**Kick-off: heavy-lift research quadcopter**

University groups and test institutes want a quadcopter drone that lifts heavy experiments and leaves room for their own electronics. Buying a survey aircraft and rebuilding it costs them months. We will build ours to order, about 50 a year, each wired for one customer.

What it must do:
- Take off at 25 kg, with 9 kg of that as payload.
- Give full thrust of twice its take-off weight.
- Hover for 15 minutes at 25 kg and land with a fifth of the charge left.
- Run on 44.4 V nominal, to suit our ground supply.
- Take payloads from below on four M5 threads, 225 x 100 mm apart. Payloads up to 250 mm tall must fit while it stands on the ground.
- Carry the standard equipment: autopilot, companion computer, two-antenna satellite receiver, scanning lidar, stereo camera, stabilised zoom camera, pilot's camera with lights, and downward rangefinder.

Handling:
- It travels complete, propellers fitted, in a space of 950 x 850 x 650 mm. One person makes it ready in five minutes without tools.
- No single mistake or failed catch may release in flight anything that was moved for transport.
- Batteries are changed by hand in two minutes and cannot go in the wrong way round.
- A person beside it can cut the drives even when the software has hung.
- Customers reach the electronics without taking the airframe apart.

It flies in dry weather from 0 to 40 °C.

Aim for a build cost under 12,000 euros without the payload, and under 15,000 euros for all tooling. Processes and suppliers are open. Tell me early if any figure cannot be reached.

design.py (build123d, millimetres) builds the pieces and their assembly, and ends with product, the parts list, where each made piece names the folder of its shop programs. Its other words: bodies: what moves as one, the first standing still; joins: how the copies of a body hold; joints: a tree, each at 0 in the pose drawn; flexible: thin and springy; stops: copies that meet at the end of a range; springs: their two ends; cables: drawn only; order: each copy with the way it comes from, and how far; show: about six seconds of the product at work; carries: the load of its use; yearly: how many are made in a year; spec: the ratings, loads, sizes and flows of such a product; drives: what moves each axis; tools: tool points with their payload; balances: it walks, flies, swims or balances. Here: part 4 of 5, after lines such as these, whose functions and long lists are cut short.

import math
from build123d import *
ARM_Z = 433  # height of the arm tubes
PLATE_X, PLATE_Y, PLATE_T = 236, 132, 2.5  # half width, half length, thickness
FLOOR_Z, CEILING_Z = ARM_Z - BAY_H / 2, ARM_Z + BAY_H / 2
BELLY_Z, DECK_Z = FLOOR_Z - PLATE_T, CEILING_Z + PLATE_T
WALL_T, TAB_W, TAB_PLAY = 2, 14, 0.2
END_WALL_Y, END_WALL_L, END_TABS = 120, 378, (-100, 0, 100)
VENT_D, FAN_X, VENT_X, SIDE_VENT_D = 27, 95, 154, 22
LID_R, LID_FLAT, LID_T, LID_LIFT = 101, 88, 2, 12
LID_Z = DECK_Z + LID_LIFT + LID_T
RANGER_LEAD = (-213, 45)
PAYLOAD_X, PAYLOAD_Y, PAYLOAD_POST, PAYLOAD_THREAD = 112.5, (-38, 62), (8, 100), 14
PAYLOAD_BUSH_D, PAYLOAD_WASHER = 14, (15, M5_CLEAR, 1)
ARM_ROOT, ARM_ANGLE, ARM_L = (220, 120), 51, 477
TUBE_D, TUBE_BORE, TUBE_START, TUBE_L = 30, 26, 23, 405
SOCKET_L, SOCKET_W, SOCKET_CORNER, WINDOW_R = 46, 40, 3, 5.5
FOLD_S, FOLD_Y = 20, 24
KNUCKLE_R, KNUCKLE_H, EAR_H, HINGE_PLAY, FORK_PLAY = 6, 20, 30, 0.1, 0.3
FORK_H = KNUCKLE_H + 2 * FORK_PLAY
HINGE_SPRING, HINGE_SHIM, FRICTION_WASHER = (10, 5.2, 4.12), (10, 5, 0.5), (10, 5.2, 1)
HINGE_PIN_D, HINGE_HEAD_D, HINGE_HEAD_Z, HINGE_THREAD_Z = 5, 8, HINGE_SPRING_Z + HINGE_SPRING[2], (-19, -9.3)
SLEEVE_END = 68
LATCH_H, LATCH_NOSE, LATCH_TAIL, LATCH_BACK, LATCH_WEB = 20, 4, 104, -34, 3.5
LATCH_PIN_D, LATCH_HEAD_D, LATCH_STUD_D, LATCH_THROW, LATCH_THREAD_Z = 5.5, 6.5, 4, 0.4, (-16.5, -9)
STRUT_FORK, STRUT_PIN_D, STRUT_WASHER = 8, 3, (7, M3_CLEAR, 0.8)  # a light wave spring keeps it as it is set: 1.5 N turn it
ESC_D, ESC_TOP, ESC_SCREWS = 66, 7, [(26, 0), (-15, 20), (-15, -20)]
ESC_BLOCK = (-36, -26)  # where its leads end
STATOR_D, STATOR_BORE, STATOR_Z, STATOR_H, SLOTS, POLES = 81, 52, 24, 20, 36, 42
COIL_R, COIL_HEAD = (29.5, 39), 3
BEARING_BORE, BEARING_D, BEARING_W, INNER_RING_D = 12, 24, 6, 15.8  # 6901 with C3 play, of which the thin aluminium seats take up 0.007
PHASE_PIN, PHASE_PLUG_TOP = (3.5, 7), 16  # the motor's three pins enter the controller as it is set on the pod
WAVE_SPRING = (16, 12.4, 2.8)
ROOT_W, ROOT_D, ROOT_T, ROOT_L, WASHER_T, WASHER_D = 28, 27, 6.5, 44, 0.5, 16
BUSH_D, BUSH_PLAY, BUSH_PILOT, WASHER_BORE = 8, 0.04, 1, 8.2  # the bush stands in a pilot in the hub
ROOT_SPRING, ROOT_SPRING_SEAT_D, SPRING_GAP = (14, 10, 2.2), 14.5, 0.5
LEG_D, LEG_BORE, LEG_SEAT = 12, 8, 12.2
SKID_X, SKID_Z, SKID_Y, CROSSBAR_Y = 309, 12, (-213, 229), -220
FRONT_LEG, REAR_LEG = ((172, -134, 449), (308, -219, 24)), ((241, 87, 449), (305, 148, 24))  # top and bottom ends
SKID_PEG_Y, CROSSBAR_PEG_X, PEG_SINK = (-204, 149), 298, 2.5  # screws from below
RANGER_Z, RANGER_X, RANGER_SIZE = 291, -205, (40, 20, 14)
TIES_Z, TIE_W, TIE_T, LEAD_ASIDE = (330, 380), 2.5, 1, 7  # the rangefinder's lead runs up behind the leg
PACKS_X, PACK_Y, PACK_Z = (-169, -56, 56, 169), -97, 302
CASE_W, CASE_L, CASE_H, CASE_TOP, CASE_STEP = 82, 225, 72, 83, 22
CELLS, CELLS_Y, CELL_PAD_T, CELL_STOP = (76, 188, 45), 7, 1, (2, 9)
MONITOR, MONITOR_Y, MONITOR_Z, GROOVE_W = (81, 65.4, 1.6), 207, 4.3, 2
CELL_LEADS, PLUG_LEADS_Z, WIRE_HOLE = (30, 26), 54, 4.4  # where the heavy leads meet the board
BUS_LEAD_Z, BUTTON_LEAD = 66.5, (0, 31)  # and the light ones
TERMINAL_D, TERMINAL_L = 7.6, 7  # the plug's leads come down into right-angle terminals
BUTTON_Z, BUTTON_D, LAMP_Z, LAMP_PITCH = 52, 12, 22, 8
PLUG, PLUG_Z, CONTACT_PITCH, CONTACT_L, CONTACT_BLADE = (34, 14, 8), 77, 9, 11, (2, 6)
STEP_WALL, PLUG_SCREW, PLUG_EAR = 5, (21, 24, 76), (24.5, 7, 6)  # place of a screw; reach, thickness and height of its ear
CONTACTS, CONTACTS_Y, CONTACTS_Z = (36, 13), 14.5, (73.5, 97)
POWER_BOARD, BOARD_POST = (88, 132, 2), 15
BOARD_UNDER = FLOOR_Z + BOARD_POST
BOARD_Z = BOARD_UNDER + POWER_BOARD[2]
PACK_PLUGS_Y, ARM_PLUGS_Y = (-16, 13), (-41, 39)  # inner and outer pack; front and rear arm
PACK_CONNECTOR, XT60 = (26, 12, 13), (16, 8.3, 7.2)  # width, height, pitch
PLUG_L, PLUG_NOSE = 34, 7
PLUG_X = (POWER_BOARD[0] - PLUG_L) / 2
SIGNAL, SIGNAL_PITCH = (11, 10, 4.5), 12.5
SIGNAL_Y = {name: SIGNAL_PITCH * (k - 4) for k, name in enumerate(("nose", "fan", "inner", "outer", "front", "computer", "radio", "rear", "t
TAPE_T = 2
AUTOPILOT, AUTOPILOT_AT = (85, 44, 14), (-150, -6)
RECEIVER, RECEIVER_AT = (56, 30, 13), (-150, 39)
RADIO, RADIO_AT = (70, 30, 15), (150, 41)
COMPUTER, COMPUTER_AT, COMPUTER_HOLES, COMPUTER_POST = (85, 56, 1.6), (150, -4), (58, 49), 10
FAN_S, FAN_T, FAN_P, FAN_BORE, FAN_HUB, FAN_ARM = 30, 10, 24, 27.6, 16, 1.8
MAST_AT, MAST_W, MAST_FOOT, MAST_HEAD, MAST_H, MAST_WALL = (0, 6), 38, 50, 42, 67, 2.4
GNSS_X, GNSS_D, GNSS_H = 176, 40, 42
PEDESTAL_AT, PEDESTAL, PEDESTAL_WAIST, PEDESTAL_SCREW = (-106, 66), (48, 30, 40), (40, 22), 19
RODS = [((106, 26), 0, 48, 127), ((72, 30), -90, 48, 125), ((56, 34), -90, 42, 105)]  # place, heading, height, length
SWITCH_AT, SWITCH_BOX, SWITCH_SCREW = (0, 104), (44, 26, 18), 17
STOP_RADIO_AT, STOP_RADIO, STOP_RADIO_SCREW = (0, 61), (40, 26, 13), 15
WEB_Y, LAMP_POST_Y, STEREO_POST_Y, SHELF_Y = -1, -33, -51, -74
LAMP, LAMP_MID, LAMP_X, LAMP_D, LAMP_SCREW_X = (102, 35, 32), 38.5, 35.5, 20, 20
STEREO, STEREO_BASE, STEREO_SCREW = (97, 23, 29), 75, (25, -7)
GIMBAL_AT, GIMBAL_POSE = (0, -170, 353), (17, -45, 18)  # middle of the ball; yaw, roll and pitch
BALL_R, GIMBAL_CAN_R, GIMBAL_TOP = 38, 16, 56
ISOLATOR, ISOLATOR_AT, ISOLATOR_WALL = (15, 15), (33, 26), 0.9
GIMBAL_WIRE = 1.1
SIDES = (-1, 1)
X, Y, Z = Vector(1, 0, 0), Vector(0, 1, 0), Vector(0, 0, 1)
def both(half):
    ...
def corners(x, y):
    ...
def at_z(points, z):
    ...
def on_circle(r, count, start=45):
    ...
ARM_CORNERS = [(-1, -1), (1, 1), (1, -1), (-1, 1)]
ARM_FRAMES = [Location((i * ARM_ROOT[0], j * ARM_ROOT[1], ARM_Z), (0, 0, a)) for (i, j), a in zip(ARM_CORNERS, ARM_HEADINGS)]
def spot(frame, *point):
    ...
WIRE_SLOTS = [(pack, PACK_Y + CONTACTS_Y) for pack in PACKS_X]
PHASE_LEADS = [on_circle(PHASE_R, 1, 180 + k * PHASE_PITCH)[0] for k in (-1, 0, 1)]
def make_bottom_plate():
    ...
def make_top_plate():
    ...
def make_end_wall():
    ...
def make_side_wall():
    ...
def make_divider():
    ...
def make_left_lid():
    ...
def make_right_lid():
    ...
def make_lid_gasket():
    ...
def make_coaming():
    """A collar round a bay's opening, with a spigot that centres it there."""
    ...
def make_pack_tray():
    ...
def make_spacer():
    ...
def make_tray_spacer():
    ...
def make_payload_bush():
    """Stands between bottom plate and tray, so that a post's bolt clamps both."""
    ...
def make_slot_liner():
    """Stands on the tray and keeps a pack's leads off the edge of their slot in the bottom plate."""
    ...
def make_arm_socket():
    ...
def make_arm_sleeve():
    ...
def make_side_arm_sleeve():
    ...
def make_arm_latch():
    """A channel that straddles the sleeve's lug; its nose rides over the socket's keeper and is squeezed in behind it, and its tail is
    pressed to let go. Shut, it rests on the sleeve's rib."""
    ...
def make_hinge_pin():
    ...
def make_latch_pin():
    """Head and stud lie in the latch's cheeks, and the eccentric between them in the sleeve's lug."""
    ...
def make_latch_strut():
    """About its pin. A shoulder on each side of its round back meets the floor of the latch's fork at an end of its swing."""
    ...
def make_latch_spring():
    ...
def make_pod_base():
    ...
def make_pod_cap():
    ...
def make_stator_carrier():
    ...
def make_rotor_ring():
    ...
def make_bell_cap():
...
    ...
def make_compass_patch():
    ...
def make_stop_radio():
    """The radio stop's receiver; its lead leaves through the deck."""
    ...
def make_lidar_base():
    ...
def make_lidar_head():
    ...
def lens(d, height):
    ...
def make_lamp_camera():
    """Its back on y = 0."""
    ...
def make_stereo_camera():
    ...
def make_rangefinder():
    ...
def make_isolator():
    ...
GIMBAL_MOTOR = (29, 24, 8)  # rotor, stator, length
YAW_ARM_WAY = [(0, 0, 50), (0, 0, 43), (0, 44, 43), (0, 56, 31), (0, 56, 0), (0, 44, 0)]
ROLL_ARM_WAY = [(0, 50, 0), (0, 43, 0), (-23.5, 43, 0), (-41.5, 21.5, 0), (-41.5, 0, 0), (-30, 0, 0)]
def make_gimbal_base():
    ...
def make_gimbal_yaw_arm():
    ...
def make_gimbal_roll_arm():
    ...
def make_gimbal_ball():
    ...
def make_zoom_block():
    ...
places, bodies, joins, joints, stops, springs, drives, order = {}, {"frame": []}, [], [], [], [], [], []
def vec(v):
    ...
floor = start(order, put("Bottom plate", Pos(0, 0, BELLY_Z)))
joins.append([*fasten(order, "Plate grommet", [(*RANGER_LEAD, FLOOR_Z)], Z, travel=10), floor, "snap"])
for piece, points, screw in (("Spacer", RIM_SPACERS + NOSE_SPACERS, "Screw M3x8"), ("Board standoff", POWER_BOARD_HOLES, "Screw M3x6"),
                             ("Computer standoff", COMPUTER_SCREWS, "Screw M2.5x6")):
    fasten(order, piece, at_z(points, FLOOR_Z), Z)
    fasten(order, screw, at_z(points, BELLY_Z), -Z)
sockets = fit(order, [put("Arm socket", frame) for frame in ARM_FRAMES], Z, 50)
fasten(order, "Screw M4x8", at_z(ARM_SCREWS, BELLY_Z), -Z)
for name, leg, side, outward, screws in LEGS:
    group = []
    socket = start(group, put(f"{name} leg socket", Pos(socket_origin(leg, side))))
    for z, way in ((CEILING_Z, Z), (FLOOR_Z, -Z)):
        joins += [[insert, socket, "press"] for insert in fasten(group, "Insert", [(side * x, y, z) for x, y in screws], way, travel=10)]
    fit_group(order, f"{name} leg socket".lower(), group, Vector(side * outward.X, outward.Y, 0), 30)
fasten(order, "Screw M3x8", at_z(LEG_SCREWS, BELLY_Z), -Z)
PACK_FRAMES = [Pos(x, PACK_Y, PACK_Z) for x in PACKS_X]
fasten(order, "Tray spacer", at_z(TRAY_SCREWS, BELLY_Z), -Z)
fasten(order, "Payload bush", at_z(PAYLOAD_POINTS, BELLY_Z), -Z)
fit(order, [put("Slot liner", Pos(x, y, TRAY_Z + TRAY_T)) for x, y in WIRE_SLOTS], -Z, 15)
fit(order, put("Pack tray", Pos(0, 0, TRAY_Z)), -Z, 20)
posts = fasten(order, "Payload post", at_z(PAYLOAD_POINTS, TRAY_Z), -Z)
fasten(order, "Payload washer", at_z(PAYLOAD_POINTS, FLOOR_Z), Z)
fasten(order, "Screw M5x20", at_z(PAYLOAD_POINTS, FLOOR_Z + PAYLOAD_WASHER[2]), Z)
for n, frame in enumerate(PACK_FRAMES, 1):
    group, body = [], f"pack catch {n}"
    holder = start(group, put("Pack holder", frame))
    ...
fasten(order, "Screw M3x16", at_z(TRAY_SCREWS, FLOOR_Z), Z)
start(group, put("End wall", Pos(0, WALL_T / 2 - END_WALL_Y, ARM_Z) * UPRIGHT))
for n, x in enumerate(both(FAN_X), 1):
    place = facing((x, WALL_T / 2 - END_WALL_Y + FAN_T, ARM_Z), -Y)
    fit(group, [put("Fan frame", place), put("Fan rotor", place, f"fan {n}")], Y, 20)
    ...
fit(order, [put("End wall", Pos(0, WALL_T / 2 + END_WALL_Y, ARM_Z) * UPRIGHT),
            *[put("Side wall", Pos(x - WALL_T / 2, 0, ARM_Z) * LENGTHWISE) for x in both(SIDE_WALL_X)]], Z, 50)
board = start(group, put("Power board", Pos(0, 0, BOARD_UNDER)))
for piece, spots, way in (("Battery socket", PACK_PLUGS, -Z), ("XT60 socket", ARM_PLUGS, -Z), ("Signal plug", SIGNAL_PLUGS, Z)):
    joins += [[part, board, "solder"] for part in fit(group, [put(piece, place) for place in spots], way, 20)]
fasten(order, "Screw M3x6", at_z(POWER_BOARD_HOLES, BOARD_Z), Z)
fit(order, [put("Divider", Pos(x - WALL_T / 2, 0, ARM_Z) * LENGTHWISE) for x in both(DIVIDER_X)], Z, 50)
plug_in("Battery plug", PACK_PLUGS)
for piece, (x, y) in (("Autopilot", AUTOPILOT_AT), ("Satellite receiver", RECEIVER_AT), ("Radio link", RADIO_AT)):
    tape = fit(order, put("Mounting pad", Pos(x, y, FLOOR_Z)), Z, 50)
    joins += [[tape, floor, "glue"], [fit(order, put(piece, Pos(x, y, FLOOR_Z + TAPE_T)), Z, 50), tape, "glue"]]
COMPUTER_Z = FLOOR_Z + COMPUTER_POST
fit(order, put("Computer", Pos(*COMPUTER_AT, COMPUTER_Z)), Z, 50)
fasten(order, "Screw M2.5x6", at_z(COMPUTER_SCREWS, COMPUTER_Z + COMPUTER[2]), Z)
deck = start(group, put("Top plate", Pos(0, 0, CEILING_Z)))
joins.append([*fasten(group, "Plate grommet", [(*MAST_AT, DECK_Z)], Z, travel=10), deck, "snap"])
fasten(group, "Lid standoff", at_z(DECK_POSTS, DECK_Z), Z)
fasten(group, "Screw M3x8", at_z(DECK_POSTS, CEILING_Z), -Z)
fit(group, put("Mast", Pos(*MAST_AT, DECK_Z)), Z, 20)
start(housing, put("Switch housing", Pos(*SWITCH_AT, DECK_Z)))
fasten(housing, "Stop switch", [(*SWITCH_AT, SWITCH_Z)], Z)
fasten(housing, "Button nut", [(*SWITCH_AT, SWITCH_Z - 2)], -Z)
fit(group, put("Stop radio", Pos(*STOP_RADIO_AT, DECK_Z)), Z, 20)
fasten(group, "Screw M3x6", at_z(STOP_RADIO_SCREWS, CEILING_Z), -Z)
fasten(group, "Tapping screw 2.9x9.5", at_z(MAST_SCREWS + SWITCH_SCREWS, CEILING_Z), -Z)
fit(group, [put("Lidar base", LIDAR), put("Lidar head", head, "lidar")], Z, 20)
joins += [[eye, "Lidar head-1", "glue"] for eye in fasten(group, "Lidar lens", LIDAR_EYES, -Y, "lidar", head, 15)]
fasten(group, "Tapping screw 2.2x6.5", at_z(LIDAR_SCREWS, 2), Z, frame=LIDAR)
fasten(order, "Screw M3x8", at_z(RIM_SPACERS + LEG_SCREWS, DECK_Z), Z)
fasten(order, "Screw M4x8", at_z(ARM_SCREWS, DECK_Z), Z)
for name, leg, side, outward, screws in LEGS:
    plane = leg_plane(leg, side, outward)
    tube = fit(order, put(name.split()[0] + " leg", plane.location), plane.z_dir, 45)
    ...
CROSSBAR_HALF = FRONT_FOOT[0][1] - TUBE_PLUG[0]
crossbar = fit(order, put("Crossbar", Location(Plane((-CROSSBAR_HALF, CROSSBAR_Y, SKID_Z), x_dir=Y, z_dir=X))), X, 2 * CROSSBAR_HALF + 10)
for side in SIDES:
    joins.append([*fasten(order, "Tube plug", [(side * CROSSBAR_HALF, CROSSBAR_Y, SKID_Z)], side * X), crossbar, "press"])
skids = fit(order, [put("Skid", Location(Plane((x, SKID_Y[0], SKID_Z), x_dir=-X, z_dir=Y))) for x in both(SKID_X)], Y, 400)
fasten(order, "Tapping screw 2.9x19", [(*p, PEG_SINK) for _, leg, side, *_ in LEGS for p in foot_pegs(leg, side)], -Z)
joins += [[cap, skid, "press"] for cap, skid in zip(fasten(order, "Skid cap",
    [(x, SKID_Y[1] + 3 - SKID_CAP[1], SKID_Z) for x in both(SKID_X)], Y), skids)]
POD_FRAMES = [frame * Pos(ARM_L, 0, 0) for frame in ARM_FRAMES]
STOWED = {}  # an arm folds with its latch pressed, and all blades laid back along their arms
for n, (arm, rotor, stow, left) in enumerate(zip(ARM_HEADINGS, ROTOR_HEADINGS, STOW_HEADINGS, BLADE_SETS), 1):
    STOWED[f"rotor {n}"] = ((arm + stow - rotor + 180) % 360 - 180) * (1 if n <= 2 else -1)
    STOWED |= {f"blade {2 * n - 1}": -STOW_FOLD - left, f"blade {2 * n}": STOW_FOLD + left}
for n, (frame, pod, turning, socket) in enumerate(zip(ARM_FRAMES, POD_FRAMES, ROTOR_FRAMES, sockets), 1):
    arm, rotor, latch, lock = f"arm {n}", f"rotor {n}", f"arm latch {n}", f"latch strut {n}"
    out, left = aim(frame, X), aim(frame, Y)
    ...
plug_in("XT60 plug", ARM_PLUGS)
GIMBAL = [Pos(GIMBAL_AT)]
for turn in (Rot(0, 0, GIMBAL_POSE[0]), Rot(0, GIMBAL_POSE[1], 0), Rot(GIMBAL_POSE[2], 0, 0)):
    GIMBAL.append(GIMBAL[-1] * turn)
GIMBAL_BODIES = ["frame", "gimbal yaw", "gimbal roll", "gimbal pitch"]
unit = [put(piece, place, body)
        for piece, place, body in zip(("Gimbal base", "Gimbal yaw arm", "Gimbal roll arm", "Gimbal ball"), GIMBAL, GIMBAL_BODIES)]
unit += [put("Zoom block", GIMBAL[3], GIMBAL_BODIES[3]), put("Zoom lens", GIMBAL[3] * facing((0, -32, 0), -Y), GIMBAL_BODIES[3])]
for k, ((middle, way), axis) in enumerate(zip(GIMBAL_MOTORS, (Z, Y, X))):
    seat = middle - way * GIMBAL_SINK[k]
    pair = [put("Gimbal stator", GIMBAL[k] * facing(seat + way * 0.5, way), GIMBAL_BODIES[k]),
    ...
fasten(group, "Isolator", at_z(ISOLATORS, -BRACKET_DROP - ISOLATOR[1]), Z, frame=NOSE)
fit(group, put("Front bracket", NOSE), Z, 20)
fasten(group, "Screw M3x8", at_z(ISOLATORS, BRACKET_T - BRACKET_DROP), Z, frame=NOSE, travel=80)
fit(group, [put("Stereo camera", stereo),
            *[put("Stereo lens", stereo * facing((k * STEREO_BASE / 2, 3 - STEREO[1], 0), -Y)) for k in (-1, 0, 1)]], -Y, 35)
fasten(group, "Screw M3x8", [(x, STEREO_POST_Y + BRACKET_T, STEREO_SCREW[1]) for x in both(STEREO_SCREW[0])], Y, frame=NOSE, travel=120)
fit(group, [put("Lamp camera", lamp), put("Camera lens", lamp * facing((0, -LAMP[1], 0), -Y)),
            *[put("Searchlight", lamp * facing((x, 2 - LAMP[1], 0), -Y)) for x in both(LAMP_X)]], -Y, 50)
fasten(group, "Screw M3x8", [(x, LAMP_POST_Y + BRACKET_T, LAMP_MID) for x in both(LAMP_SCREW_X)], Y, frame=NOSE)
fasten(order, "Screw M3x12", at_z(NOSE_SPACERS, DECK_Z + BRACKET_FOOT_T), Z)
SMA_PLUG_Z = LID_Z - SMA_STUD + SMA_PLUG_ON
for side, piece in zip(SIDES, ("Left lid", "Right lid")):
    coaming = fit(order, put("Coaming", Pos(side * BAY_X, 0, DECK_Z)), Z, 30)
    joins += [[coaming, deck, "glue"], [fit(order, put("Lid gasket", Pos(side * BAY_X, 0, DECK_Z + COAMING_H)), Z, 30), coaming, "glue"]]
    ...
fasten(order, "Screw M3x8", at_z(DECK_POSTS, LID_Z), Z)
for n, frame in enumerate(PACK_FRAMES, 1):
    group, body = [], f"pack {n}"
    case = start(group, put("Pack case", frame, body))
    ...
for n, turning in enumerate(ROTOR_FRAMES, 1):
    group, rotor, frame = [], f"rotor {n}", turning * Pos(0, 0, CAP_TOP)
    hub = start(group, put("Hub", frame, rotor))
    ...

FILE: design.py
# Main rail: four 6S 12 Ah packs, two in series on each side: 44.4 V (50.4 full), 70 A in hover and 220 A at the motors' peak, 110 A a
#   string. Each holder has a 150 A plug on 8 AWG, and the power board links the pairs. Each pack's board fuses it at 125 A, switches
#   it in both directions, balances its cells with 127 mA, and reports on isolated CAN.
# Switching on: a pack closes only while its presence contact is grounded and all four answer on CAN. One pack of a string closes, and the
#   other fills the rail's 3.2 mF through 10 ohms in 0.11 s and then closes too; the second string follows if it is within 0.5 V.
#   Two supervisors keep all converters off for 1.3 s, so that the precharge has no load, and then let them run down to 15 V.
# Switching off: by a button, or when a pack loses its presence contact for 1 s while it gives under 1 A; it then tells the others. A pack
#   that is pulled is therefore dead, and one that carries the motors' current needs no signal to stay on.
# Rotors 1 to 4: 55 A peak each, from an XT60 through 12 AWG in the arm to the 80 A speed controller in the pod, and by the motor's
#   three-pin plug to the winding. Each has a throttle line of its own beside them, from an output of the autopilot through the power
#   board to its opto-isolated input. They have neither brake nor encoder.
# Flight rail, 5 V 1.5 A, from a converter of its own, and through a diode from the computer's if that one fails: autopilot, and from
#   its ports compass, rangefinder and satellite receiver.
# Computer rail, 5 V 5 A, from a second converter, behind a fuse: computer, with lidar and stereo camera on USB.
# 12 V rail, 5 A, from a third, each behind a fuse of its own: the gimbal (its own drivers, three motors and encoders), the lamp camera
#   (the autopilot dims its searchlights) and both fans.
# Payload rail, 12 V 2 A, from a fourth, behind a fuse: the payload's header. The radio link draws on both 12 V converters through diodes.
# CAN, 250 kbit/s, with terminators in autopilot and power board: packs, gimbal and payload. Motors and satellite receiver are not on it.
# Data: gimbal and lamp camera send their video to the radio link on Ethernet leads; the radio link has one lead straight to the
#   autopilot for the pilot's commands and one to the computer.
# Stop switch: pressed, each of its two poles lights a solid-state relay in the inner pack of one string, from that pack's isolated 5 V.
#   The relay shorts the transistors' gates, which cuts the main rail whatever the controllers or the packs' buttons do.
# Radio stop: the latching contacts of its receiver lie beside the switch's two poles, and one of those packs' isolated 5 V feeds it.
# Inside the bays the leads are tied to the spacers and dividers; those ties are left out
RED, BLACK, GREY = "red silicone", "black silicone", "dark grey rubber"
PACK_WIRE, ARM_WIRE, PHASE_WIRE, SIGNAL_WIRE, THIN_WIRE, BRAID = 6.3, 4.5, 3.2, 3, 2, 16
BEND = 3.1  # diameters
cables = []


def lay(d, finish, path, body="frame", frame=Location()):
    """A cable through corners, each rounded to its least bend; a body's name among them takes the corners that follow."""
    points, owners = [], []
    for item in path:
        if isinstance(item, str):
            body = item
        else:
            points.append(spot(frame, Vector(item)))
            owners.append(body)
    ways = [(b - a).normalized() for a, b in zip(points, points[1:])]
    through = [(owners[0], points[0], ways[0])]
    for owner, corner, before, after in zip(owners[1:], points[1:], ways, ways[1:]):
        reach = BEND * d * math.tan(math.radians(before.get_angle(after) / 2))
        through += [(owner, corner - before * reach, before), (owner, corner + after * reach, after)] if reach > 0.01 else [(owner, corner, after)]
    through.append((owners[-1], points[-1], ways[-1]))
    cables.append({"d": d, "finish": finish, "through": [[owner, vec(p), vec(way)] for owner, p, way in through]})


def mirrored(side, points):
    return [(side * x, y, z) for x, y, z in points]


POWER_END, SIGNAL_END = PLUG_X + PLUG_L, POWER_BOARD[0] / 2 + SIGNAL[1] / 2 - 1
BATTERY_Z, XT60_Z, SIGNAL_Z = BOARD_UNDER - PACK_CONNECTOR[1] / 2, BOARD_UNDER - XT60[1] / 2, BOARD_Z + SIGNAL[2] / 2
LOW_LANE, HIGH_LANE, LOOP_LANE = 440, 444, 450  # heights at which leads cross the bays
ARM_LANE, SIGNAL_LANE = 3, 4.5  # beside and above the tube's axis
TWIST_S, TWIST_R, TWIST_PITCH, TWIST_TURNS = 92, 10, 75, 4  # a loose twist in the tube gives the 60 that the longest fold takes


def header(name, *reach):
    """From a signal header's plug, straight out to x."""
    return [(x, SIGNAL_Y[name], SIGNAL_Z) for x in (SIGNAL_END, *reach)]


def along_arm(frame, arm, inside, y, z):
    """From inside the body through socket, hinge and tube to the speed controller."""
    turn = on_circle(TWIST_R, 6, math.degrees(math.atan2(z, y)))
    twist = [(TWIST_S + k * TWIST_PITCH / 6, *turn[k % 6]) for k in range(6 * TWIST_TURNS + 1)]
    beyond = [(FOLD_S + 10, y, z), (SLEEVE_END, y, z), *twist, (TUBE_START + TUBE_L - 12, y, z), (ARM_L + ESC_BLOCK[0], y, z)]
    return [spot(frame, inside, y, z), spot(frame, FOLD_S - 10, y, z), arm, *[spot(frame, p) for p in beyond]]


for n, (frame, pod, (side, end)) in enumerate(zip(ARM_FRAMES, POD_FRAMES, ARM_CORNERS), 1):
    arm, plug_y = f"arm {n}", ARM_PLUGS_Y[end > 0]
    inside = -62 if end > 0 else -94
    for pole, colour in zip(SIDES, (BLACK, RED)[::side]):
        mitre, y = pole * end * ARM_LANE / 2, plug_y + pole * XT60[2] / 2
        rest = along_arm(frame, arm, inside + mitre, pole * side * ARM_LANE, 0)
        rise = [(70 - mitre, y, XT60_Z), (110 - mitre, rest[0].Y, ARM_Z)] if end > 0 else [(65, y, XT60_Z), (80, y, 430), (120, rest[0].Y, ARM_Z)]
        lay(ARM_WIRE, colour, mirrored(side, [(POWER_END, y, XT60_Z), *rise]) + rest)
    rest = along_arm(frame, arm, inside, 0, SIGNAL_LANE)
    lead = header("rear", 64) + [(106, rest[0].Y, rest[0].Z)] if end > 0 else header("front", 84) + [(98, rest[0].Y, rest[0].Z)]
    lay(SIGNAL_WIRE, GREY, mirrored(side, lead) + rest)
    # a braided sleeve goes over all three where they pass the hinge
    lay(BRAID, "black nylon", [(-SOCKET_L + 6, 0, 1), (FOLD_S - 10, 0, 1), arm, (FOLD_S + 10, 0, 1), (SLEEVE_END, 0, 1)], frame=frame)
    for x, y in PHASE_LEADS:
        lay(PHASE_WIRE, BLACK, [(x, y, PHASE_PLUG_TOP), (x, y, STATOR_Z - COIL_HEAD - 0.4)], arm, pod)

SNAKE = [(0, 42), (-11, 62), (11, 96), (-11, 130), (11, 158), (0, 176)]  # the slack of a pack's plug, in its wireway
for n, frame in enumerate(PACK_FRAMES, 1):
    pack, rear = f"pack {n}", CELLS_Y + CELLS[1]
    for pole, d, colour in ((-1, PACK_WIRE, BLACK), (0, SIGNAL_WIRE, GREY), (1, PACK_WIRE, RED)):
        x, y = pole * CONTACT_PITCH, MONITOR_Y - TERMINAL_D / 2
        slack = [(x + aside, along, PLUG_Z) for aside, along in [(0, CASE_STEP + PLUG[1]), *SNAKE]]
        to_terminal = [(x, y, PLUG_Z), (x, y, PLUG_LEADS_Z + TERMINAL_L / 2)]
        to_board = [(x, rear - 3, PLUG_Z), (x, y - 1, BUS_LEAD_Z), (x, MONITOR_Y, BUS_LEAD_Z)]
        lay(d, colour, slack + (to_terminal if pole else to_board), pack, frame)
        lay(d, colour, [(pole * CELL_LEADS[0], y, CELL_LEADS[1]) for y in (rear, MONITOR_Y)], pack, frame)
    (x, z), y = BUTTON_LEAD, CASE_L - 8.5
    lay(THIN_WIRE, BLACK, [(6, y, BUTTON_Z), (36, y, BUTTON_Z), (36, y, z), (x, y, z), (x, MONITOR_Y + MONITOR[2], z)], pack, frame)

slot_y, contacts_z, fan_y = WIRE_SLOTS[0][1], PACK_Z + CONTACTS_Z[1], WALL_T / 2 - END_WALL_Y + FAN_T / 2
COMPUTER_ENDS, COMPUTER_TOP = [COMPUTER_AT[0] + x for x in both(COMPUTER[0] / 2 - 4.5)], COMPUTER_Z + 12
for side in SIDES:
    # the holders' leads sweep round side by side into their plugs
    for (pack, plug_y), sweeps in zip(zip(PACKS_X[2:], PACK_PLUGS_Y), ([[(82, -56)], [(89, -62)]], [[(96, -54)], [(140, -58), (103, -46)]])):
        for pole, colour, sweep_points in zip(SIDES, (BLACK, RED)[::side], sweeps):
            x, y = pack + pole * CONTACT_PITCH, plug_y + pole * PACK_CONNECTOR[2] / 2
            level = at_z([(x, slot_y), *sweep_points, (sweep_points[-1][0], y), (POWER_END, y)], BATTERY_Z)
            lay(PACK_WIRE, colour, mirrored(side, [(x, slot_y, contacts_z), *level]))
    for x, lead in zip(PACKS_X[2:], (header("inner", 60) + [(60, -46, LOW_LANE)], header("outer", 76) + [(88, -52, LOW_LANE)])):
        lay(SIGNAL_WIRE, GREY, mirrored(side, lead + [(x, slot_y - 4, LOW_LANE), (x, slot_y - 4, contacts_z)]))
    lay(THIN_WIRE, RED, mirrored(side, header("fan", 68) + [(68, fan_y, ARM_Z), (FAN_X - FAN_S / 2, fan_y, ARM_Z)]))
    y, x = SIGNAL_Y["computer"], COMPUTER_AT[0] - COMPUTER[0] / 2
    lay(SIGNAL_WIRE, RED, mirrored(side, header("computer", x) if side > 0 else header("computer", 66) + [(90, y, 426.3), (x, y, 426.3)]))
lay(SIGNAL_WIRE, GREY, header("radio", 84) + [(104, 33, 423), (RADIO_AT[0] - RADIO[0] / 2, 33, 423)])
lay(SIGNAL_WIRE, RED, mirrored(-1, header("tail", 60)) + [(-60, 72, 436), (0, 72, 436), (*SWITCH_AT, 436), (*SWITCH_AT, DECK_Z)])
lay(SIGNAL_WIRE, RED, [(3.4, STOP_RADIO_AT[1], DECK_Z), (3.4, STOP_RADIO_AT[1], 443), (3.4, SWITCH_AT[1], 443), (3.4, SWITCH_AT[1], DECK_Z)])


def socket_on(at, size, count, column, row):
    """The floor of a socket in the top of a box, and the way down into it."""
    x, y = at[0] + (column - (count - 1) / 2) * size[0] / (count + 1), at[1] + row * (size[1] / 2 - 4)
    return lambda lane: [(x, y, lane), (x, y, FLOOR_Z + TAPE_T + size[2] - 2)]


autopilot = lambda column, row, lane: socket_on(AUTOPILOT_AT, AUTOPILOT, 6, column, row)(lane)
receiver = lambda column, row, lane: socket_on(RECEIVER_AT, RECEIVER, 3, column, row)(lane)
radio = lambda column, row, lane: socket_on(RADIO_AT, RADIO, 4, column, row)(lane)
computer = lambda end, y: [(COMPUTER_ENDS[end], y, z) for z in (HIGH_LANE, COMPUTER_TOP)]

# Nose: power and video of gimbal and lamp camera, and the stereo camera's lead, which loops outside the bracket
to_gimbal = lambda x, z, end_x: [(x, -140, z), (end_x, GIMBAL_AT[1], z), (end_x, GIMBAL_AT[1], GIMBAL_AT[2] + GIMBAL_TOP)]
to_lamp = lambda x, z, end_x: [(x, -110, z), (x, -146, z), *at_z([(end_x, -146), (end_x, LAMP_POST_Y - PLATE_Y)], DECK_Z + LAMP_MID - 2)]
lay(SIGNAL_WIRE, BLACK, mirrored(-1, header("nose", 58)) + [(-58, -71, 434.5), (-5, -71, 434.5)] + to_gimbal(-5, 434.5, -4))
lay(SIGNAL_WIRE, BLACK, header("nose", 58) + [(58, -71, 434.5), (4.2, -71, 437)] + to_lamp(4.2, 438, 3))
lay(SIGNAL_WIRE, GREY, radio(0, 1, LOW_LANE)[::-1] + at_z([(100, 44), (-4.5, 44), (-4.5, -50)], LOW_LANE)
    + [(-0.5, -80, 433)] + to_gimbal(-0.5, 433, 4))
lay(SIGNAL_WIRE, GREY, radio(1, 1, HIGH_LANE)[::-1] + [(120, 62, HIGH_LANE)] + at_z([(60, 62), (-9, 62), (-9, -70)], LOW_LANE)
    + to_lamp(0.5, LOW_LANE, -1))
lay(SIGNAL_WIRE, GREY, [(-6, -196, DECK_Z - STEREO[2] / 2), (-6, -196, 431.5), (-54, -190, 431.5), (-56, -152, 443.5), (-4, -152, 443.5),
                        (-4, -104, 443.5), (10, -34, HIGH_LANE)] + computer(0, -25))

# The four throttle lines, which come in opposite the radio's header
lay(SIGNAL_WIRE, GREY, mirrored(-1, header("radio", 84)) + [(-104, 10, 436)] + autopilot(4, -1, 436))

# Between the avionics, and to lidar and rangefinder
lay(SIGNAL_WIRE, BLACK, [(*MAST_AT, DECK_Z + MAST_H), (*MAST_AT, 441), (60, MAST_AT[1], 441), (85, MAST_AT[1], HIGH_LANE)] + computer(0, MAST_AT[1]))
lay(SIGNAL_WIRE, GREY, autopilot(5, -1, HIGH_LANE)[::-1] + [(-80, -14, HIGH_LANE)] + computer(0, -14))
lay(SIGNAL_WIRE, RED, autopilot(5, 1, HIGH_LANE)[::-1] + [(-90, 18, HIGH_LANE), (60, 18, HIGH_LANE)] + radio(0, -1, HIGH_LANE))
lay(SIGNAL_WIRE, GREY, radio(3, -1, HIGH_LANE)[::-1] + computer(1, 12))
lay(SIGNAL_WIRE, RED, receiver(0, -1, LOW_LANE)[::-1] + autopilot(3, 1, LOW_LANE))
(x, lead_y), y, behind = RANGER_LEAD, RANGER_ORIGIN.Y, lambda z: up_the_leg(z) + BEHIND_LEG * LEAD_ASIDE
lay(THIN_WIRE, BLACK, [(RANGER_X - RANGER_SIZE[0] / 2, y, 284), (-236, y, 284), (-246, y + 16, 286), (-254, y + 14, 300), behind(312), behind(386),
                       (-220, 88, 390), (x - 4, lead_y, 388), (x - 3, lead_y, 399), (x, lead_y, 406), (x, lead_y, LOW_LANE)]
    + autopilot(0, 1, LOW_LANE))

# Antennas and compass: each lead lies in a loop under its lid, so that the lid lifts 130 and more with all still plugged in
from_plug = lambda x, y: [(x, y - SMA_PLUG_REACH, SMA_PLUG_Z - SMA_PLUG_DROP)]
loop = lambda *points: at_z(points, LOOP_LANE)
lay(THIN_WIRE, BLACK, from_plug(*RODS[0][0]) + loop((106, -34), (143, -34)) + radio(1, -1, LOOP_LANE))
lay(THIN_WIRE, BLACK, from_plug(*RODS[1][0]) + loop((72, -44), (157, -44)) + radio(2, -1, LOOP_LANE))
lay(THIN_WIRE, BLACK, from_plug(*RODS[2][0]) + loop((56, -54), (164, -54), (164, 36)) + radio(2, 1, LOOP_LANE))
lay(THIN_WIRE, BLACK, from_plug(GNSS_X, 0) + loop((GNSS_X, -64), (42, -64), (42, 22)) + [(40, 36, HIGH_LANE), (-100, 36, HIGH_LANE)]
    + receiver(2, 1, HIGH_LANE))
lay(THIN_WIRE, BLACK, from_plug(-GNSS_X, 0) + loop((-GNSS_X, -54), (-190, -54), (-190, 50)) + receiver(0, 1, LOOP_LANE))
lay(THIN_WIRE, BLACK, [(*PEDESTAL_AT, LID_Z + PEDESTAL[2])] + loop(PEDESTAL_AT, (-70, 50), (-70, -40), (-132, -40)) + autopilot(4, 1, LOOP_LANE))

# Through the gimbal's hollow axes
lay(GIMBAL_WIRE, BLACK, [spot(GIMBAL[0], 0, 0, GIMBAL_TOP), GIMBAL_BODIES[1], *[spot(GIMBAL[1], p) for p in YAW_ARM_WAY[1:-1]], GIMBAL_BODIES[2],
                         *[spot(GIMBAL[2], p) for p in ROLL_ARM_WAY[1:-1]], GIMBAL_BODIES[3], spot(GIMBAL[3], -15, 0, 0)])


def copies(piece, shape):
    return [place * shape for place in places[piece]]


if __name__ == "__main__":
    assembly = Compound(children=[
        *copies("Bottom plate", make_bottom_plate()),  # Bottom plate
        *copies("Top plate", make_top_plate()),  # Top plate
        *copies("End wall", make_end_wall()),  # End wall
        *copies("Side wall", make_side_wall()),  # Side wall
        *copies("Divider", make_divider()),  # Divider
        *copies("Left lid", make_left_lid()),  # Left lid
        *copies("Right lid", make_right_lid()),  # Right lid
        *copies("Pack tray", make_pack_tray()),  # Pack tray
        *copies("Lid gasket", make_lid_gasket()),  # Lid gasket
        *copies("Cell pad", make_cell_pad()),  # Cell pad
        *copies("Mounting pad", make_mounting_pad()),  # Mounting pad
        *copies("Spacer", make_spacer()),  # Spacer
        *copies("Tray spacer", make_tray_spacer()),  # Tray spacer
        *copies("Payload bush", make_payload_bush()),  # Payload bush
        *copies("Arm socket", make_arm_socket()),  # Arm socket
        *copies("Arm sleeve", make_arm_sleeve()),  # Arm sleeve
        *copies("Side arm sleeve", make_side_arm_sleeve()),  # Side arm sleeve
        *copies("Arm latch", make_arm_latch()),  # Arm latch
        *copies("Hinge pin", make_hinge_pin()),  # Hinge pin
        *copies("Latch pin", make_latch_pin()),  # Latch pin
        *copies("Latch strut", make_latch_strut()),  # Latch strut
        *copies("Blade eye", make_blade_eye()),  # Blade eye
        *copies("Hub", make_hub()),  # Hub
        *copies("Hub cover", make_hub_cover()),  # Hub cover
        *copies("Pod base", make_pod_base()),  # Pod base
        *copies("Pod cap", make_pod_cap()),  # Pod cap
        *copies("Stator carrier", make_stator_carrier()),  # Stator carrier
        *copies("Bell cap", make_bell_cap()),  # Bell cap
        *copies("Rotor ring", make_rotor_ring()),  # Rotor ring
        *copies("Motor shaft", make_motor_shaft()),  # Motor shaft
        *copies("Blade bush", make_blade_bush()),  # Blade bush
        *copies("Latch spring", make_latch_spring()),  # Latch spring
        *copies("Catch spring", make_catch_spring()),  # Catch spring
        *copies("Left hand blade", make_left_hand_blade()),  # Left hand blade
        *copies("Right hand blade", make_right_hand_blade()),  # Right hand blade
        *copies("Front left leg socket", make_front_left_leg_socket()),  # Front left leg socket
        *copies("Front right leg socket", make_front_right_leg_socket()),  # Front right leg socket
        *copies("Rear left leg socket", make_rear_left_leg_socket()),  # Rear left leg socket
        *copies("Rear right leg socket", make_rear_right_leg_socket()),  # Rear right leg socket
        *copies("Front left foot", make_front_left_foot()),  # Front left foot
        *copies("Front right foot", make_front_right_foot()),  # Front right foot
        *copies("Rear left foot", make_rear_left_foot()),  # Rear left foot
        *copies("Rear right foot", make_rear_right_foot()),  # Rear right foot
        *copies("Rangefinder bracket", make_rangefinder_bracket()),  # Rangefinder bracket
        *copies("Mast", make_mast()),  # Mast
        *copies("Pedestal", make_pedestal()),  # Pedestal
        *copies("Switch housing", make_switch_housing()),  # Switch housing
        *copies("Front bracket", make_front_bracket()),  # Front bracket
        *copies("Pack catch", make_pack_catch()),  # Pack catch
        *copies("Coaming", make_coaming()),  # Coaming
        *copies("Slot liner", make_slot_liner()),  # Slot liner
        *copies("Pack case", make_pack_case()),  # Pack case
        *copies("Pack handle", make_pack_handle()),  # Pack handle
        *copies("Pack holder", make_pack_holder()),  # Pack holder
        *copies("Pack side plate", make_pack_side_plate()),  # Pack side plate
        *copies("Power board", make_power_board()),  # Power board
        *copies("Pack board", make_pack_board()),  # Pack board
        *copies("Stator stack", make_stator_stack()),  # Stator stack
        *copies("Stator winding", make_stator_winding()),  # Stator winding
        *copies("Phase plug", make_phase_plug()),  # Phase plug
        *copies("Magnets", make_magnet_ring()),  # Magnets
        *copies("Speed controller", make_speed_controller()),  # Speed controller
        *copies("Bearing outer ring", make_bearing_outer_ring()),  # Bearing outer ring
        *copies("Bearing inner ring", ring(INNER_RING_D, BEARING_BORE, BEARING_W)),  # Bearing inner ring
        *copies("Wave washer", ring(*WAVE_SPRING)),  # Wave washer
        *copies("Circlip", make_circlip()),  # Circlip
        *copies("Blade washer", ring(WASHER_D, WASHER_BORE, WASHER_T)),  # Blade washer
        *copies("Blade spring", ring(*ROOT_SPRING)),  # Blade spring
        *copies("Hinge spring", ring(*HINGE_SPRING)),  # Hinge spring
        *copies("Hinge shim", ring(*HINGE_SHIM)),  # Hinge shim
        *copies("Friction washer", ring(*FRICTION_WASHER)),  # Friction washer
        *copies("Strut washer", ring(*STRUT_WASHER)),  # Strut washer
        *copies("Arm tube", make_arm_tube()),  # Arm tube
        *copies("Front leg", make_leg(FRONT_LEG)),  # Front leg
        *copies("Rear leg", make_leg(REAR_LEG)),  # Rear leg
        *copies("Skid", carbon_tube(LEG_D, LEG_BORE, SKID_Y[1] - SKID_Y[0], [(y - SKID_Y[0], Y, 3) for y in SKID_PEG_Y])),  # Skid
        *copies("Crossbar", carbon_tube(LEG_D, LEG_BORE, 2 * CROSSBAR_HALF, [(CROSSBAR_HALF + x, Y, 3) for x in both(CROSSBAR_PEG_X)])),  # Crossbar
        *copies("Skid cap", make_skid_cap()),  # Skid cap
        *copies("Tube plug", make_tube_plug()),  # Tube plug
        *copies("Cable sleeve", make_cable_sleeve()),  # Cable sleeve
        *copies("Plate grommet", make_grommet(PLATE_T)),  # Plate grommet
        *copies("Lid grommet", make_grommet(LID_T)),  # Lid grommet
        *copies("Cable tie", make_cable_tie()),  # Cable tie
        *copies("Cell block", make_cell_block()),  # Cell block
        *copies("Pack plug", make_pack_plug()),  # Pack plug
        *copies("Holder contacts", make_holder_contacts()),  # Holder contacts
        *copies("Pack button", make_push_button(11)),  # Pack button
        *copies("Stop switch", make_push_button(18)),  # Stop switch
        *copies("Stop radio", make_stop_radio()),  # Stop radio
        *copies("Button nut", hexagon(BUTTON_D, 14, 2)),  # Button nut
        *copies("Lead terminal", make_lead_terminal()),  # Lead terminal
        *copies("Battery socket", power_connector(PACK_CONNECTOR, plug=False)),  # Battery socket
        *copies("Battery plug", power_connector(PACK_CONNECTOR, plug=True)),  # Battery plug
        *copies("XT60 socket", power_connector(XT60, plug=False)),  # XT60 socket
        *copies("XT60 plug", power_connector(XT60, plug=True)),  # XT60 plug
        *copies("Signal plug", make_signal_plug()),  # Signal plug
        *copies("Autopilot", electronics_box(AUTOPILOT, 6)),  # Autopilot
        *copies("Satellite receiver", electronics_box(RECEIVER, 3)),  # Satellite receiver
        *copies("Radio link", electronics_box(RADIO, 4)),  # Radio link
        *copies("Computer", make_computer()),  # Computer
        *copies("Fan frame", make_fan_frame()),  # Fan frame
        *copies("Fan rotor", make_fan_rotor()),  # Fan rotor
        *copies("Satellite antenna", make_satellite_antenna()),  # Satellite antenna
        *copies("Rod antenna", rod_antenna(*RODS[0][2:])),  # Rod antenna
        *copies("Blade antenna", rod_antenna(*RODS[2][2:], flat=True)),  # Blade antenna
        *copies("Antenna nut", hexagon(6, 8, 2)),  # Antenna nut
        *copies("Antenna plug", make_antenna_plug()),  # Antenna plug
        *copies("Compass", make_compass()),  # Compass
        *copies("Compass patch", make_compass_patch()),  # Compass patch
        *copies("Lidar base", make_lidar_base()),  # Lidar base
        *copies("Lidar head", make_lidar_head()),  # Lidar head
        *copies("Lidar lens", lens(11.9, 2)),  # Lidar lens
        *copies("Lamp camera", make_lamp_camera()),  # Lamp camera
        *copies("Searchlight", lens(LAMP_D - 0.2, 2)),  # Searchlight
        *copies("Camera lens", lens(8.8, 1.5)),  # Camera lens
        *copies("Stereo camera", make_stereo_camera()),  # Stereo camera
        *copies("Stereo lens", lens(6.8, 2)),  # Stereo lens
        *copies("Rangefinder", make_rangefinder()),  # Rangefinder
        *copies("Gimbal base", make_gimbal_base()),  # Gimbal base
        *copies("Gimbal yaw arm", make_gimbal_yaw_arm()),  # Gimbal yaw arm
        *copies("Gimbal roll arm", make_gimbal_roll_arm()),  # Gimbal roll arm
        *copies("Gimbal ball", make_gimbal_ball()),  # Gimbal ball
        *copies("Zoom block", make_zoom_block()),  # Zoom block
        *copies("Zoom lens", lens(25.8, 3)),  # Zoom lens
        *copies("Gimbal stator", ring(GIMBAL_MOTOR[1], 4, GIMBAL_MOTOR[2])),  # Gimbal stator
        *copies("Gimbal rotor", ring(GIMBAL_MOTOR[0], GIMBAL_MOTOR[1] + 0.6, GIMBAL_MOTOR[2])),  # Gimbal rotor
        *copies("Isolator", make_isolator()),  # Isolator
        *copies("Lid standoff", make_standoff(3, 5.5, LID_LIFT)),  # Lid standoff
        *copies("Board standoff", make_standoff(3, 5.5, BOARD_POST)),  # Board standoff
        *copies("Computer standoff", make_standoff(2.5, 5, COMPUTER_POST)),  # Computer standoff
        *copies("Payload post", make_standoff(5, *PAYLOAD_POST, PAYLOAD_THREAD)),  # Payload post
        *copies("Payload washer", ring(*PAYLOAD_WASHER)),  # Payload washer
        *copies("Screw M2.5x6", make_button_screw(2.5, 6)),  # Screw M2.5x6
        *copies("Screw M2.5x10", make_button_screw(2.5, 10)),  # Screw M2.5x10
        *copies("Screw M3x6", make_button_screw(3, 6)),  # Screw M3x6
        *copies("Screw M3x8", make_button_screw(3, 8)),  # Screw M3x8
        *copies("Screw M3x12", make_button_screw(3, 12)),  # Screw M3x12
        *copies("Screw M3x16", make_button_screw(3, 16)),  # Screw M3x16
        *copies("Screw M4x8", make_button_screw(4, 8)),  # Screw M4x8
        *copies("Screw M4x25", make_button_screw(4, 25)),  # Screw M4x25
        *copies("Screw M5x20", make_button_screw(5, 20)),  # Screw M5x20
        *copies("Cap screw M3x14", make_cap_screw(3, 14)),  # Cap screw M3x14
        *copies("Key screw", make_button_screw(3, 4)),  # Key screw
        *copies("Cap screw M4x16", make_cap_screw(4, 16)),  # Cap screw M4x16
        *copies("Cap screw M4x30", make_cap_screw(4, 30)),  # Cap screw M4x30
        *copies("Tapping screw 2.2x6.5", make_tapping_screw(2.2, 6.5)),  # Tapping screw 2.2x6.5
        *copies("Tapping screw 2.2x16", make_tapping_screw(2.2, 16)),  # Tapping screw 2.2x16
        *copies("Tapping screw 2.9x9.5", make_tapping_screw(2.9, 9.5)),  # Tapping screw 2.9x9.5
        *copies("Tapping screw 2.9x19", make_tapping_screw(2.9, 19)),  # Tapping screw 2.9x19
        *copies("Tapping screw 2.9x25", make_tapping_screw(2.9, 25)),  # Tapping screw 2.9x25
        *copies("Fan screw", make_button_screw(3, 16)),  # Fan screw
        *copies("Lock nut", make_lock_nut(3)),  # Lock nut
        *copies("Latch nut", make_lock_nut(LATCH_STUD_D)),  # Latch nut
        *copies("Hinge nut", hexagon(HINGE_PIN_D, 8, 2.5)),  # Hinge nut
        *copies("Insert", make_insert()),  # Insert
        *copies("Strut pin", make_dowel(STRUT_PIN_D, LATCH_H)),  # Strut pin
    ])


PITCH = {2.5: 0.45, 3: 0.5, 4: 0.7, 5: 0.8}


def tapped(d, mouths, way, depth):
    return [{"male": False, "d": d, "pitch": PITCH[d], "from": vec(p), "to": vec(Vector(p) + way * depth)} for p in mouths]


def threaded(d, heights):
    return [{"male": True, "d": d, "pitch": PITCH[d], "from": [0, 0, heights[0]], "to": [0, 0, heights[1]]}]


LAMINATE = "phenolic laminate"
PRINTED = "ASA"
BLADE_NYLON = "PA6-GF30"
AL_6061, AL_7075, PIN_STEEL = "aluminium 6061-T6", "aluminium 7075-T6", "alloy steel 42CrMo4"
CARBON, ANODISED, DARK, GIMBAL_BLACK = "#1b1b1e plastic", "black anodised", "#2e2e36 plastic", "#22242b paint"
MOTOR_SET = "frameless outer-rotor brushless motor 8120 with three-pin plug, 110 rpm/V, 48 V 55 A"
BATTERY_CONNECTOR = "keyed two-pole connector pair for 8 AWG, board mount, 150 A continuous"
GIMBAL_UNIT = "three-axis gimbal with zoom camera, motors and encoders, 12 V 8 W"
LIDAR_UNIT = "scanning lidar with motor, 5 V 1 W"
LAMP_UNIT = "pilot's camera with two LED searchlights, 12 V 10 W"
STEREO_UNIT = "stereo depth camera, USB 5 V 3 W"
COMPASS_UNIT = "compass module with patch antenna, 5 V 0.3 W"
SMA_THREAD = [{"male": True, "d": 6, "pitch": 0.7, "from": [0, 0, 0], "to": [0, 0, -SMA_STUD]}]  # 1/4-36
THRUST, PAYLOAD = 123, 9  # newtons from each rotor at full speed; kilograms


def spin(turns):
    return {f"rotor {n}": 360 * turns for n in (1, 2, 3, 4)} | {f"fan {n}": 360 * turns for n in (1, 2)} | {"lidar": 180 * turns}


def every(joint, value, numbers=(1, 2, 3, 4)):
    return {f"{joint} {n}": value for n in numbers}


SHOW_TURNS = 9
PARKED = {joint: angle + 360 * SHOW_TURNS for joint, angle in STOWED.items() if joint.startswith("rotor")}
LAID_BACK = {joint: angle for joint, angle in STOWED.items() if joint.startswith("blade")}

product = {
    "name": "Heavy-lift quadcopter, 25 kg",
    "yearly": 50,
    "pieces": {
        "Bottom plate": {"folder": "bottom_plate", "material": LAMINATE, "finish": CARBON},
        "Top plate": {"folder": "top_plate", "material": LAMINATE, "finish": CARBON},
        "End wall": {"folder": "end_wall", "material": LAMINATE, "finish": CARBON},
        "Side wall": {"folder": "side_wall", "material": LAMINATE, "finish": CARBON},
        "Divider": {"folder": "divider", "material": LAMINATE, "finish": CARBON},
        "Left lid": {"folder": "left_lid", "material": LAMINATE, "finish": CARBON},
        "Right lid": {"folder": "right_lid", "material": LAMINATE, "finish": CARBON},
        "Pack tray": {"folder": "pack_tray", "material": LAMINATE, "finish": CARBON},
        "Lid gasket": {"folder": "lid_gasket", "material": "foam", "finish": "black foam"},
        "Cell pad": {"folder": "cell_pad", "material": "foam", "finish": "black foam"},
        "Mounting pad": {"folder": "mounting_pad", "material": "foam", "finish": "black foam"},
        "Spacer": {"folder": "spacer", "material": AL_6061, "finish": "aluminium"},
        "Tray spacer": {"folder": "tray_spacer", "material": AL_6061, "finish": "aluminium"},

        "Payload bush": {"folder": "payload_bush", "material": AL_7075, "finish": ANODISED},
        "Arm socket": {"folder": "arm_socket", "material": AL_7075, "finish": ANODISED,
                       "threads": tapped(HINGE_PIN_D, [(FOLD_S, FOLD_Y, -FORK_H / 2)], -Z, (EAR_H - FORK_H) / 2)},
        "Arm sleeve": {"folder": "arm_sleeve", "material": AL_7075, "finish": ANODISED},
        "Side arm sleeve": {"folder": "side_arm_sleeve", "material": AL_7075, "finish": ANODISED},
        "Arm latch": {"folder": "arm_latch", "material": AL_7075, "finish": ANODISED},
        "Hinge pin": {"folder": "hinge_pin", "material": PIN_STEEL, "finish": "nickel", "threads": threaded(HINGE_PIN_D, HINGE_THREAD_Z)},
        "Latch pin": {"folder": "latch_pin", "material": PIN_STEEL, "finish": "nickel", "threads": threaded(LATCH_STUD_D, LATCH_THREAD_Z)},
        "Latch strut": {"folder": "latch_strut", "material": PRINTED, "finish": DARK},
        "Blade eye": {"folder": "blade_eye", "material": AL_7075, "finish": ANODISED},
        "Hub": {"folder": "hub", "material": AL_7075, "finish": ANODISED},
        "Hub cover": {"folder": "hub_cover", "material": AL_7075, "finish": ANODISED},
        "Pod base": {"folder": "pod_base", "material": AL_6061, "finish": ANODISED},
        "Pod cap": {"folder": "pod_cap", "material": AL_6061, "finish": ANODISED},
        "Stator carrier": {"folder": "stator_carrier", "material": AL_6061, "finish": ANODISED},
        "Bell cap": {"folder": "bell_cap", "material": AL_6061, "finish": ANODISED},
        "Rotor ring": {"folder": "rotor_ring", "material": "mild steel S235", "finish": "black paint"},
        "Motor shaft": {"folder": "motor_shaft", "material": "stainless steel 420", "finish": "stainless steel"},
        "Blade bush": {"folder": "blade_bush", "material": "stainless steel 303", "finish": "stainless steel"},
        "Latch spring": {"folder": "latch_spring", "material": "stainless steel 304", "finish": "stainless steel"},
        "Catch spring": {"folder": "catch_spring", "material": "stainless steel 304", "finish": "stainless steel"},
        "Left hand blade": {"folder": "left_hand_blade", "material": BLADE_NYLON, "finish": "#b4b4c4 plastic"},
        "Right hand blade": {"folder": "right_hand_blade", "material": BLADE_NYLON, "finish": "#b4b4c4 plastic"},
        "Front left leg socket": {"folder": "front_left_leg_socket", "material": PRINTED, "finish": DARK},
        "Front right leg socket": {"folder": "front_right_leg_socket", "material": PRINTED, "finish": DARK},
        "Rear left leg socket": {"folder": "rear_left_leg_socket", "material": PRINTED, "finish": DARK},
        "Rear right leg socket": {"folder": "rear_right_leg_socket", "material": PRINTED, "finish": DARK},
        "Front left foot": {"folder": "front_left_foot", "material": PRINTED, "finish": DARK},
        "Front right foot": {"folder": "front_right_foot", "material": PRINTED, "finish": DARK},
        "Rear left foot": {"folder": "rear_left_foot", "material": PRINTED, "finish": DARK},
        "Rear right foot": {"folder": "rear_right_foot", "material": PRINTED, "finish": DARK},
        "Rangefinder bracket": {"folder": "rangefinder_bracket", "material": PRINTED, "finish": DARK},
        "Mast": {"folder": "mast", "material": PRINTED, "finish": DARK},
        "Pedestal": {"folder": "pedestal", "material": PRINTED, "finish": DARK},
        "Switch housing": {"folder": "switch_housing", "material": PRINTED, "finish": DARK},
        "Front bracket": {"folder": "front_bracket", "material": PRINTED, "finish": DARK},
        "Pack catch": {"folder": "pack_catch", "material": PRINTED, "finish": DARK},
        "Coaming": {"folder": "coaming", "material": PRINTED, "finish": DARK},
        "Slot liner": {"folder": "slot_liner", "material": PRINTED, "finish": DARK},
        "Pack case": {"folder": "pack_case", "material": PRINTED, "finish": "#8a8d98 plastic"},
        "Pack handle": {"folder": "pack_handle", "material": PRINTED, "finish": "#8a8d98 plastic"},
        "Pack holder": {"folder": "pack_holder", "material": PRINTED, "finish": "#5c5e68 plastic"},
        "Pack side plate": {"folder": "pack_side_plate", "material": "aluminium 5052-H32", "finish": "#c4d4e4 paint"},
        "Power board": {"folder": "power_board", "material": "FR4", "finish": "green"},
        "Pack board": {"folder": "pack_board", "material": "FR4", "finish": "green"},
        "Stator stack": {"bought": MOTOR_SET, "material": "electrical steel", "finish": "#5d7a3c paint", "grams": 175},
        "Stator winding": {"bought": MOTOR_SET, "material": "copper", "finish": "copper", "grams": 105},
        "Phase plug": {"bought": MOTOR_SET, "material": "nylon and plated brass", "finish": "black plastic", "grams": 5},
        "Magnets": {"bought": MOTOR_SET, "material": "neodymium", "finish": "nickel", "grams": 72},
        "Speed controller": {"bought": "potted field-oriented speed controller 80 A, 14S, speed limit, opto-isolated pulse-width throttle input",
                             "material": "potted circuit board", "finish": "#1c3a28 plastic", "grams": 65,
                             "threads": tapped(3, at_z(ESC_SCREWS, 0), Z, 4.5)},
        "Bearing outer ring": {"bought": "BEARING 6901"},
        "Bearing inner ring": {"bought": "BEARING 6901"},
        "Wave washer": {"bought": "crest-to-crest wave spring 16 x 12.4 with flat ends, 6 high when free, 45 N at 2.8", "material": "spring steel",
                        "finish": "bright steel", "grams": 0.8},
        "Circlip": {"bought": "shaft circlip DIN 471 12 x 1, groove 11.5 x 1.1", "material": "spring steel", "finish": "blackened spring steel",
                    "grams": 0.5},
        "Blade washer": {"bought": "acetal thrust washer 8.2 x 16 x 0.5", "material": "acetal", "finish": "black plastic", "grams": 0.1},
        "Blade spring": {"bought": "crest-to-crest wave spring 14 x 10, 5 high when free, 45 N at 2.2", "material": "spring steel",
                         "finish": "bright steel", "grams": 0.5},
        "Hinge spring": {"bought": "two opposed sets of four nested disc springs DIN 2093 A 10 x 5.2 x 0.5, 4.5 high when free, 1300 N at 4.12",
                         "material": "spring steel", "finish": "blackened spring steel", "grams": 1.8},
        "Hinge shim": {"bought": "hardened shim washer DIN 988 5 x 10 x 0.5", "material": "spring steel", "finish": "bright steel", "grams": 0.23},
        "Friction washer": {"bought": "friction washer 5.2 x 10 x 1 of phenolic fabric", "material": "phenolic laminate",
                            "finish": "#5a3a22 plastic", "grams": 0.08},
        "Strut washer": {"bought": "single-wave spring washer 3.2 x 7 x 0.15, 1.2 high when free, 12 N at 0.8", "material": "spring steel",
                         "finish": "bright steel", "grams": 0.03},
        "Arm tube": {"bought": "carbon fibre tube 30 x 26 x 405", "material": "carbon fibre", "finish": CARBON, "grams": 110},
        "Front leg": {"bought": "carbon fibre tube 12 x 8 x 454", "material": "carbon fibre", "finish": CARBON, "grams": 44},
        "Rear leg": {"bought": "carbon fibre tube 12 x 8 x 434", "material": "carbon fibre", "finish": CARBON, "grams": 42},
        "Skid": {"bought": "carbon fibre tube 12 x 8 x 442", "material": "carbon fibre", "finish": CARBON, "grams": 43},
        "Crossbar": {"bought": "carbon fibre tube 12 x 8 x 648", "material": "carbon fibre", "finish": CARBON, "grams": 63},
        "Skid cap": {"bought": "rubber end cap 23 x 10 for 12 mm tube", "material": "rubber", "finish": "black rubber", "grams": 4},
        "Tube plug": {"bought": "ribbed end plug for tube 12 x 8", "material": "LDPE", "finish": DARK, "grams": 0.6},
        "Cable sleeve": {"bought": "slit flanged rubber cable sleeve for an 18 mm hole, bore 15", "material": "rubber", "finish": "black rubber",
                         "grams": 0.6},
        "Plate grommet": {"bought": "slit rubber grommet for a 14 mm hole, bore 3, 2.5 mm panel", "material": "rubber", "finish": "black rubber",
                          "grams": 1.5},
        "Lid grommet": {"bought": "slit rubber grommet for a 14 mm hole, bore 3, 2 mm panel", "material": "rubber", "finish": "black rubber",
                        "grams": 1.4},
        "Cable tie": {"bought": "cable tie 2.5 x 100, nylon, 80 N", "material": "pa66", "finish": "black plastic", "grams": 0.3, "flexible": True},
        "Cell block": {"bought": "lithium polymer cell block 6S 22.2 V 12 Ah 15 C, with thermistor", "material": "lithium polymer cells",
                       "finish": "silver", "grams": 1260},
        "Pack plug": {"bought": "blade battery connector 150 A with six signal contacts, female half: recessed contacts, screw flange",
                      "material": "nylon and plated copper", "finish": "black plastic", "grams": 14,
                      "threads": tapped(2.5, [(x, CASE_STEP + STEP_WALL, z) for x, _, z in PLUG_SCREWS], Y, PLUG_EAR[1])},
        "Holder contacts": {"bought": "blade battery connector 150 A with six signal contacts, male half: guide pins, floating flange",
                            "material": "nylon and plated copper", "finish": "black plastic", "grams": 20},
        "Lead terminal": {"bought": "right-angle solder terminal for 8 AWG, 150 A", "material": "tinned brass", "finish": "nickel", "grams": 2.5},
        "Pack button": {"bought": "short panel push button 12 mm, momentary, sealed, 2 A", "material": "stainless steel 304",
                        "finish": "stainless steel", "grams": 4,
                        "threads": [{"male": True, "d": BUTTON_D, "pitch": 0.75, "from": [0, 0, 0], "to": [0, 0, -8]}]},
        "Stop switch": {"bought": "latching stop switch 12 mm, two poles, sealed, 2 A", "material": "aluminium", "finish": ANODISED, "grams": 6,
                        "threads": [{"male": True, "d": BUTTON_D, "pitch": 0.75, "from": [0, 0, 0], "to": [0, 0, -8]}]},
        "Stop radio": {"bought": "coded radio stop: hand-held transmitter, and receiver with inner antenna and two latching contacts, 5 V 0.1 W",
                       "material": "plastic case", "finish": "dark grey plastic", "grams": 25,
                       "threads": tapped(3, [(x, 0, 0) for x in both(STOP_RADIO_SCREW)], Z, 6)},
        "Button nut": {"bought": "panel nut M12 x 0.75", "material": "brass", "finish": "nickel", "grams": 1,
                       "threads": [{"male": False, "d": BUTTON_D, "pitch": 0.75, "from": [0, 0, 0], "to": [0, 0, 2]}]},
        "Battery socket": {"bought": BATTERY_CONNECTOR, "material": "nylon and plated copper", "finish": "black plastic", "grams": 10},
        "Battery plug": {"bought": BATTERY_CONNECTOR, "material": "nylon and plated copper", "finish": "black plastic", "grams": 10},
        "XT60 socket": {"bought": "XT60 keyed connector pair, board mount, 60 A", "material": "nylon and plated brass", "finish": "yellow plastic",
                        "grams": 4},
        "XT60 plug": {"bought": "XT60 keyed connector pair, board mount, 60 A", "material": "nylon and plated brass", "finish": "yellow plastic",
                      "grams": 4},
        "Signal plug": {"bought": "latching connector 1.25 mm, 6 poles, header with plug", "material": "nylon and tinned brass",
                        "finish": "white plastic", "grams": 0.5},
        "Autopilot": {"bought": "autopilot with inertial sensors, barometer, two CAN ports and pulse-width outputs, 5 V 3 W",
                      "material": "aluminium case", "finish": "#e06a1c paint", "grams": 60},
        "Satellite receiver": {"bought": "dual-antenna satellite receiver, CAN, 5 V 1 W", "material": "aluminium case", "finish": "dark grey paint",
                               "grams": 35},
        "Radio link": {"bought": "radio control and video link, air unit, 12 V 6 W", "material": "aluminium case", "finish": "dark grey paint",
                       "grams": 70},
        "Computer": {"bought": "companion computer with heat sink, 5 V 11 W", "material": "circuit board", "finish": "#1f6b3a plastic", "grams": 85},
        "Fan frame": {"bought": "axial fan with brushless motor 30 x 30 x 10, 12 V 0.8 W, 7 m3/h", "material": "PBT", "finish": "black plastic",
                      "grams": 5.2},
        "Fan rotor": {"bought": "axial fan with brushless motor 30 x 30 x 10, 12 V 0.8 W, 7 m3/h", "material": "PBT", "finish": "dark grey plastic",
                      "grams": 3.6},
        "Satellite antenna": {"bought": "helical satellite antenna 40 x 42 with SMA bulkhead", "material": "plastic shell", "finish": DARK,
                              "grams": 28, "threads": SMA_THREAD},
        "Rod antenna": {"bought": "folding rod antenna 2.4 GHz with SMA bulkhead", "material": "plastic shell", "finish": "black plastic",
                        "grams": 16, "threads": SMA_THREAD},
        "Blade antenna": {"bought": "folding blade antenna 868 MHz with SMA bulkhead", "material": "plastic shell", "finish": "black plastic",
                          "grams": 18, "threads": SMA_THREAD},
        "Antenna nut": {"bought": "SMA bulkhead nut", "material": "brass", "finish": "brass", "grams": 0.4,
                        "threads": [{"male": False, "d": 6, "pitch": 0.7, "from": [0, 0, 0], "to": [0, 0, 2]}]},
        "Antenna plug": {"bought": "right-angle SMA plug for 2 mm coaxial cable", "material": "brass", "finish": "brass", "grams": 3.5,
                         "threads": [{"male": False, "d": 6, "pitch": 0.7, "from": [0, 0, 0], "to": [0, 0, -SMA_PLUG_ON]}]},
        "Compass": {"bought": COMPASS_UNIT, "material": "plastic case", "finish": "#d0dcec plastic", "grams": 14},
        "Compass patch": {"bought": COMPASS_UNIT, "material": "ceramic", "finish": "#55555c plastic", "grams": 8},
        "Lidar base": {"bought": LIDAR_UNIT, "material": "plastic case", "finish": DARK, "grams": 25},
        "Lidar head": {"bought": LIDAR_UNIT, "material": "plastic case", "finish": "black plastic", "grams": 20},
        "Lidar lens": {"bought": "infrared filter lens 12 mm", "material": "glass", "finish": "#3a2460 plastic", "grams": 0.5},
        "Lamp camera": {"bought": LAMP_UNIT, "material": "aluminium case", "finish": "#35363e paint", "grams": 85,
                        "threads": tapped(3, [(x, 0, 0) for x in both(LAMP_SCREW_X)], -Y, 6)},
        "Searchlight": {"bought": LAMP_UNIT, "material": "glass", "finish": "#fff0d8 plastic", "grams": 2},
        "Camera lens": {"bought": LAMP_UNIT, "material": "glass", "finish": "#101018 plastic", "grams": 0.5},
        "Stereo camera": {"bought": STEREO_UNIT, "material": "aluminium case", "finish": "black paint", "grams": 88,
                          "threads": tapped(3, [(x, 0, STEREO_SCREW[1]) for x in both(STEREO_SCREW[0])], -Y, 6)},
        "Stereo lens": {"bought": STEREO_UNIT, "material": "glass", "finish": "#9a9aa4 plastic", "grams": 0.3},
        "Rangefinder": {"bought": "downward lidar rangefinder 12 m, 5 V 0.6 W", "material": "plastic case", "finish": "black plastic", "grams": 11,
                        "threads": tapped(3, [(x - RANGER_REACH, y, 0) for x, y in RANGER_SCREWS], -Z, 6)},
        "Gimbal base": {"bought": GIMBAL_UNIT, "material": "aluminium", "finish": GIMBAL_BLACK, "grams": 55,
                        "threads": tapped(3, at_z(corners(*ISOLATOR_AT), GIMBAL_TOP), -Z, 5)},
        "Gimbal yaw arm": {"bought": GIMBAL_UNIT, "material": "aluminium", "finish": GIMBAL_BLACK, "grams": 45},
        "Gimbal roll arm": {"bought": GIMBAL_UNIT, "material": "aluminium", "finish": GIMBAL_BLACK, "grams": 30},
        "Gimbal ball": {"bought": GIMBAL_UNIT, "material": "plastic shell", "finish": GIMBAL_BLACK, "grams": 70},
